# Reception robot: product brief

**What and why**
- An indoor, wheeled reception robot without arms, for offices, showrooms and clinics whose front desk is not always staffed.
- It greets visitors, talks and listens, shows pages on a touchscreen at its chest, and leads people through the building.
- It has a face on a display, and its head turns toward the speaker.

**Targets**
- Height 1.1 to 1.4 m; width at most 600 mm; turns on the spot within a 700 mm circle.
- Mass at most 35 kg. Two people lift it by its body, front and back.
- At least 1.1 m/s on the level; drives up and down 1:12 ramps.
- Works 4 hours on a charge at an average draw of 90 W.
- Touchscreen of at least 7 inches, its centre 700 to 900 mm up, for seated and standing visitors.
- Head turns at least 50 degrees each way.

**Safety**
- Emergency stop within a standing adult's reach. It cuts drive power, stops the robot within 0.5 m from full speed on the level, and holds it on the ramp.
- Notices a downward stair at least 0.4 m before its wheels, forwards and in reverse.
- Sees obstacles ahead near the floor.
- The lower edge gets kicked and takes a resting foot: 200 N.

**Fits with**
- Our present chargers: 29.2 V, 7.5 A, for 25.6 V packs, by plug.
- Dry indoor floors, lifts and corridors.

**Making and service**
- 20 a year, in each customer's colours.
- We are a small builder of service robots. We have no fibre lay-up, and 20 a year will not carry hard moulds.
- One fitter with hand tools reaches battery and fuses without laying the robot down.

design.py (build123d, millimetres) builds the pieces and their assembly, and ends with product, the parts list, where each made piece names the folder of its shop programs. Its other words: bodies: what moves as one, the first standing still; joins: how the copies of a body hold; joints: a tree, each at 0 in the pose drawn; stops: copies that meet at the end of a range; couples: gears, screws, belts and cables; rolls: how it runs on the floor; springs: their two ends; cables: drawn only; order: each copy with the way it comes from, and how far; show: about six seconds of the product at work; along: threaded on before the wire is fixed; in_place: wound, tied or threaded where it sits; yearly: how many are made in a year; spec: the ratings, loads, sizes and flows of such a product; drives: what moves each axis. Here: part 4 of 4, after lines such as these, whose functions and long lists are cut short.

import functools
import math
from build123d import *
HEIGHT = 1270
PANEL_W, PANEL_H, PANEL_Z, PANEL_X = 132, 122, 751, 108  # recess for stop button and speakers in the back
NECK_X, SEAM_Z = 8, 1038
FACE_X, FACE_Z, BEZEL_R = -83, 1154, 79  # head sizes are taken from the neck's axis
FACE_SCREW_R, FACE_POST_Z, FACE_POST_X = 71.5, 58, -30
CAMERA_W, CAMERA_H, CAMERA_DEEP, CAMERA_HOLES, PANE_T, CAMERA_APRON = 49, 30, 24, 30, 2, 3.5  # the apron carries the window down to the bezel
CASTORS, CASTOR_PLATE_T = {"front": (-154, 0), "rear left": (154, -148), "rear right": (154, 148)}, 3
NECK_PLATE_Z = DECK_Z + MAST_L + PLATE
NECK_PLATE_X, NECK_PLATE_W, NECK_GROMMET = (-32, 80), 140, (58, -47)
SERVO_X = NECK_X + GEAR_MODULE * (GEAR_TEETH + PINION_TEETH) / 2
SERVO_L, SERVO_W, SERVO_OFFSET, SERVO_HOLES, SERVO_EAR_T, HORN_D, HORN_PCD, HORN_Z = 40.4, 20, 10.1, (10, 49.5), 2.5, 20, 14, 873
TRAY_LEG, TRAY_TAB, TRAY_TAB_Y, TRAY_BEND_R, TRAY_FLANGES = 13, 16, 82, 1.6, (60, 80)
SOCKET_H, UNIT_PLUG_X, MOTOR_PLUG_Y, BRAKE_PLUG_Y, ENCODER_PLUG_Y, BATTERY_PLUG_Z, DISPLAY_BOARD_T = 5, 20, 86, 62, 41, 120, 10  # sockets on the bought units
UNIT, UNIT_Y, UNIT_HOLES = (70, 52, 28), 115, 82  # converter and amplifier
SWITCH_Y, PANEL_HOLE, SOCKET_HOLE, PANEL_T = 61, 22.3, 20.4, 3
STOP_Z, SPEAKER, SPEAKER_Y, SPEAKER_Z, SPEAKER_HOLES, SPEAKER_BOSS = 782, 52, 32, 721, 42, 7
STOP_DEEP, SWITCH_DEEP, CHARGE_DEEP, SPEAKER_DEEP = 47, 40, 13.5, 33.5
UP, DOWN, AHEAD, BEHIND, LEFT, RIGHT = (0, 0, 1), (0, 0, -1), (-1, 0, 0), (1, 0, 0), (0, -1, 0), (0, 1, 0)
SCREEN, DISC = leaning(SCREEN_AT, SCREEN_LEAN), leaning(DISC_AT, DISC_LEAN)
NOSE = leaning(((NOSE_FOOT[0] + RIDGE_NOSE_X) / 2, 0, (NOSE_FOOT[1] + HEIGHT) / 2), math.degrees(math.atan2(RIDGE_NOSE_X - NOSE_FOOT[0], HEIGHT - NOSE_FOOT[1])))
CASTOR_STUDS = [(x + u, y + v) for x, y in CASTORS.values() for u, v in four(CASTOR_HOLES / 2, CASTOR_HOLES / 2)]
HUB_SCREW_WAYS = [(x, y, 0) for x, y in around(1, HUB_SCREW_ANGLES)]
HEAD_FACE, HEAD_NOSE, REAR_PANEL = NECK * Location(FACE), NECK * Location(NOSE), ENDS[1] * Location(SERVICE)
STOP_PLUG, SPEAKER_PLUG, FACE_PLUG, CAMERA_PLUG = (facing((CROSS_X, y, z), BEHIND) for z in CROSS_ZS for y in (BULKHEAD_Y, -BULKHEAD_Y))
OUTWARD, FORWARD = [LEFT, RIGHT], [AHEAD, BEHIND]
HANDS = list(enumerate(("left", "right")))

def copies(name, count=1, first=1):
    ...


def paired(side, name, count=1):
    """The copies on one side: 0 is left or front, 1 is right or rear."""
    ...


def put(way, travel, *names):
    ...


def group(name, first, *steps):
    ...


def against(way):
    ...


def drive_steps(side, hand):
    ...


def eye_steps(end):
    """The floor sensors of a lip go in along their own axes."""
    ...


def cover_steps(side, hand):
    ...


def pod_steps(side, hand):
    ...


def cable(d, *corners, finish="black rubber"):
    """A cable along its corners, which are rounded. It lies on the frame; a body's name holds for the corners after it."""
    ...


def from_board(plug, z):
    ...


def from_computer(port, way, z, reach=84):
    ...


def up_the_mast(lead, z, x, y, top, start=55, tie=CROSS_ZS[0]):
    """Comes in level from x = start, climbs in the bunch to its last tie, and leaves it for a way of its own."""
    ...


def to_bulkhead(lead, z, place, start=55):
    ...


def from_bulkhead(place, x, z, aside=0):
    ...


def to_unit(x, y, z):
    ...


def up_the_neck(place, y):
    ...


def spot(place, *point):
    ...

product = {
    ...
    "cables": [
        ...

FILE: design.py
        cable(4.5, *from_computer(3, 1, 316), *to_bulkhead("camera", 316, CAMERA_PLUG), finish="blue rubber"),
        cable(4.5, *up_the_neck(CAMERA_PLUG, -5), (NECK_X, -18, FACE_Z + FACE_POST_Z), spot(HEAD_NOSE, 0, 0, -62), spot(HEAD_NOSE, 0, 0, 2.5 - PANE_T - CAMERA_DEEP), finish="blue rubber"),
        cable(3, *from_board("servo", 305), *up_the_mast("servo", 305, -24, 21, 745, start=-30), (SERVO_X + 2, NECK_GROMMET[1], 770), (SERVO_X + 2, NECK_GROMMET[1], NECK_PLATE_Z + 22),
              (SERVO_X, SERVO_OFFSET - SERVO_L / 2, NECK_PLATE_Z + 22), finish="orange rubber"),
        cable(4, *from_board("stop", 298), *to_bulkhead("stop", 298, STOP_PLUG, start=-22), finish="yellow rubber"),
        cable(4, *from_bulkhead(STOP_PLUG, 85, 650), (32, 10, 690), (32, 0, STOP_Z), (PANEL_X - STOP_DEEP, 0, STOP_Z), finish="yellow rubber"),
        cable(4, *to_unit(UNIT_PLUG_X, -10 - UNIT_Y, 335)[::-1], (55, -75, 335), *to_bulkhead("speakers", 335, SPEAKER_PLUG)),
        *[cable(3, *from_bulkhead(SPEAKER_PLUG, 85, 640, 2 * way), (42, way * 35, 670), (42, way * 35, SPEAKER_Z), (PANEL_X - PANEL_T - SPEAKER_BOSS - SPEAKER_DEEP, way * 35, SPEAKER_Z)) for way in (-1, 1)],
    ],
    # Each base half comes off by its four screws: the front one frees the fuses, and the rear one, with the two screws of the rear lip and the plugs of its contact strip and sensors, the pack. No screw for service is reached from below.
    "order": [
        {"put": ["Chassis-1"]}, put(UP, 15, copies("Castor stud", 12)), put(DOWN, 10, copies("Chassis nut", 12)),
        *[put(DOWN, 20, f"Castor plate-{k + 1}", f"Castor fork-{k + 1}", copies("Castor wheel", 2, 2 * k + 1)) for k in range(len(CASTORS))],
        *[{"put": [f"Castor nut, thread lock-{k + 1}"], "path": [[0, 0, -6.3], [0, 35 * (-1) ** (k + 1), 0]]} for k in range(len(CASTOR_STUDS))],
        put(UP, 20, "Battery tray-1"), put(UP, 15, copies("Tray screw, thread lock", 4)), put(UP, 15, copies("Buffer", 4, 5)), *[step for side, hand in HANDS for step in drive_steps(side, hand)],
        *[step for k in range(1, 5) for step in (group(f"rod {k}", f"Guide rod-{k}", put(DOWN, 90, f"Buffer-{k}"), put(DOWN, 160, f"Wheel spring-{k}")), put(UP, 90, f"@rod {k}"),
                                                 put(DOWN, 10, f"Rod washer-{k}"), put(DOWN, 20, f"Rod screw, thread lock-{k}"))],
        put(UP, 20, copies("Post", 4)), put(DOWN, 20, copies("Chassis screw, thread lock", 4)),
        put(UP, 20, copies("Motor driver", 2)), put(UP, 15, copies("Driver screw, thread lock", 4)),
        group("front lip", "Front lip-1", put(UP, 45, "Lidar-1"), put(UP, 15, copies("Lidar screw", 2)), *eye_steps(0)), put(AHEAD, 80, "@front lip"), put(AHEAD, 90, paired(0, "Lip screw", 2)),
        group("deck", "Deck-1", put(DOWN, 10, copies("Deck nut", 8)), put(DOWN, 15, copies("Standoff", 6)), put(UP, 10, copies("Grommet", 3)),
              put(UP, 20, copies("Mast", 2), copies("Post", 4, 5)), put(DOWN, 20, copies("Mast screw, thread lock", 8))),
        put(UP, 60, "@deck"), put(UP, 20, copies("Deck screw, thread lock", 4)), put(UP, 10, copies("Rod washer", 4, 5)), put(UP, 20, copies("Rod screw, thread lock", 4, 5)),
        put(UP, 20, "Control board-1", "Amplifier-1", "Converter-1"), put(UP, 15, copies("Board screw", 6), copies("Unit screw", 4)),
        *[step for end in (0, 1) for step in (group(f"brace {end + 1}", *paired(end, "Mast brace"), put(FORWARD[end], 10, paired(end, "Brace nut"))), put(FORWARD[end], 20, f"@brace {end + 1}"))],
        *[put(FORWARD[end], 55, paired(end, "Brace bolt")) for end in (0, 1)], put(UP, 20, copies("Brace screw", 4)),
        group("computer", "Computer plate-1", put(UP, 10, "Computer-1"), put(DOWN, 15, copies("Computer screw", 4))), put(UP, 20, "@computer"), put(UP, 15, copies("Computer plate screw", 2)),
        *[step for side, hand in HANDS for step in cover_steps(side, hand)], put(UP, 20, copies("Carrier foot screw", 4)), put(UP, 15, copies("Carrier arm screw, thread lock", 2)),
        {"put": ["Battery-1"], "path": [[0, 0, TRAY_LEG], [200, 0, 0]]}, {"put": copies("Battery strap", 2), "in_place": "threaded"},
        group("rear lip", "Rear lip-1", *eye_steps(1), put(AHEAD, 15, "Sonar-1"), put(AHEAD, 15, copies("Sonar screw", 2)), put(BEHIND, 20, "Contact strip-1")), put(BEHIND, 80, "@rear lip"), put(BEHIND, 90, paired(1, "Lip screw", 2)),
        group("neck", "Neck plate-1", put(UP, 10, "Neck housing-1", "Grommet-4"), put(DOWN, 20, copies("Housing screw", 3)),
              put(UP, 60, "Neck bearing outer ring-1", "Neck bearing inner ring-1"), put(UP, 50, "Neck spacer-1"), put(UP, 15, "Neck bearing outer ring-2", "Neck bearing inner ring-2"),
              put(UP, 95, "Neck tube-1"), put(DOWN, 45, "Neck gear-1"), *[put(FORWARD[end], 15, paired(end, "Gear screw, thread lock")) for end in (0, 1)],
              put(UP, 25, "Servo case-1", "Servo output-1"), put(DOWN, 15, "Neck pinion-1"), put(DOWN, 15, copies("Pinion screw, thread lock", 4)),
              put(UP, 10, copies("Servo washer", 4)), put(UP, 15, copies("Servo screw, thread lock", 4))),  # the servo is screwed down last, with the mesh set
        put(UP, 40, "@neck"), put(UP, 20, copies("Neck plate screw", 4)), put(UP, 110, "Collar-1"), put(UP, 110, copies("Collar screw, thread lock", 3)), put(UP, 25, "Felt ring-1"),
        put(UP, 20, "Neck hub-1"), *[put(way, 35, f"Hub screw, thread lock-{k + 1}") for k, way in enumerate(HUB_SCREW_WAYS)],
        *[step for k, sockets in enumerate((["Stop socket-1", "Speaker socket-1"], copies("Head socket", 2)))
          for step in (group(f"cross plate {k + 1}", f"Cross plate-{k + 1}", put(AHEAD, 10, copies("Cross plate nut", 2, 2 * k + 1)), put(BEHIND, 10, copies("Mast nut", 4, 4 * k + 1)),
                             put(BEHIND, 20, sockets), put(AHEAD, 15, [socket.replace("-", " nut-") for socket in sockets])), put(BEHIND, 20, f"@cross plate {k + 1}"))],
        put(AHEAD, 10, copies("Mast washer", 8)), put(AHEAD, 55, copies("Mast bolt", 8)), {"put": copies("Cable tie", 2), "in_place": "threaded"},
        group("front base", "Front base shell-1", put(BEHIND, 230, paired(0, "Lower well cup", 2), "Left well cup-1", "Right well cup-1"), put(BEHIND, 20, copies("Base lap", 2))),
        put(AHEAD, 240, "@front base"), put(AHEAD, 80, paired(0, "Well screw", 4)),
        group("service panel", "Service panel-1", put(AHEAD, 10, copies("Fan insert", 4)), put(BEHIND, 50, "Main switch body-1", "Main switch button-1"), put(AHEAD, 40, "Main switch nut-1"),
              put(AHEAD, 20, "Charge socket-1"), put(BEHIND, 40, "Charge socket nut-1"), put(AHEAD, 20, "Fan frame-1", "Fan rotor-1"), put(AHEAD, 35, copies("Fan screw", 4))),
        group("rear base", "Rear base shell-1", put(AHEAD, 230, "@service panel"), put(AHEAD, 230, paired(1, "Lower well cup", 2), "Left well cup-2", "Right well cup-2")),
        put(BEHIND, 240, "@rear base"), put(BEHIND, 80, paired(1, "Well screw", 4)),
        *[step for side, hand in HANDS for step in pod_steps(side, hand)], put(BEHIND, 120, copies("Pod screw", 4)),
        group("microphones", "Chest disc-1", put(against(DISC.z_dir), 10, "Microphone array-1"), put(against(DISC.z_dir), 15, copies("Microphone screw", 2))),
        group("chest", "Chest shell-1", put(BEHIND, 130, "@microphones"), put(BEHIND, 200, "Screen frame-1"), put(BEHIND, 20, copies("Hip lap", 2), copies("Shoulder lap", 2)), put(BEHIND, 10, copies("Chest insert", 4)),
              put(SCREEN.z_dir, 10, "Screen tape-1"), put(SCREEN.z_dir, 30, "Chest display-1"), put(against(SCREEN.z_dir), 10, copies("Screen screw", 4))),
        put(AHEAD, 160, "@chest"), put(BEHIND, 15, copies("Chest screw", 4)),
        group("camera", "Camera insert-1", put(NOSE.z_dir, 30, "Depth camera-1"), put(against(NOSE.z_dir), 10, copies("Camera screw", 2)), put(NOSE.z_dir, 10, "Camera window-1")),
        group("face", "Face bezel-1", put(BEHIND, 15, "Face window-1"), put(BEHIND, 15, "Face display-1"), put(BEHIND, 15, "Face frame-1"), put(BEHIND, 15, copies("Bezel screw", 4)),
              put(BEHIND, 10, copies("Face insert", 2))),
        group("head", "Head shell-1", *[put(OUTWARD[side], 10, paired(side, "Ear ring")) for side in (0, 1)], put(NOSE.z_dir, 40, "@camera"), put(AHEAD, 65, "@face"), put(BEHIND, 130, copies("Face screw", 2))),
        put(UP, 30, "@head"), *[put(way, 15, f"Head screw-{k + 1}") for k, way in enumerate((BEHIND, RIGHT, AHEAD, LEFT))],
        group("back panel", "Back panel-1", put(BEHIND, 55, "Emergency stop body-1", "Emergency stop head-1"), put(AHEAD, 50, "Emergency stop nut-1"), put(AHEAD, 10, copies("Speaker", 2)),
              put(AHEAD, 15, copies("Speaker screw", 8))),
        group("back", "Back shell-1", put(AHEAD, 150, "@back panel"), put(AHEAD, 130, "Lower back rib-1", "Upper back rib-1")), put(BEHIND, 140, "@back"), put(BEHIND, 110, copies("Back screw", 4)),
    ],
    "show": [{"light": True, "seconds": 0.5}, {"move": {"roll": 500}, "seconds": 2}, {"move": {"head pan": 50}, "seconds": 1}, {"move": {"head pan": -50}, "seconds": 1.6},
             {"move": {"head pan": 0, "roll": 800}, "seconds": 1.4}],
    "spec": {"size": [None, None, HEIGHT], "grams": 30000,
             "volts": 25.6, "watts": 90, "run_hours": 4},
}
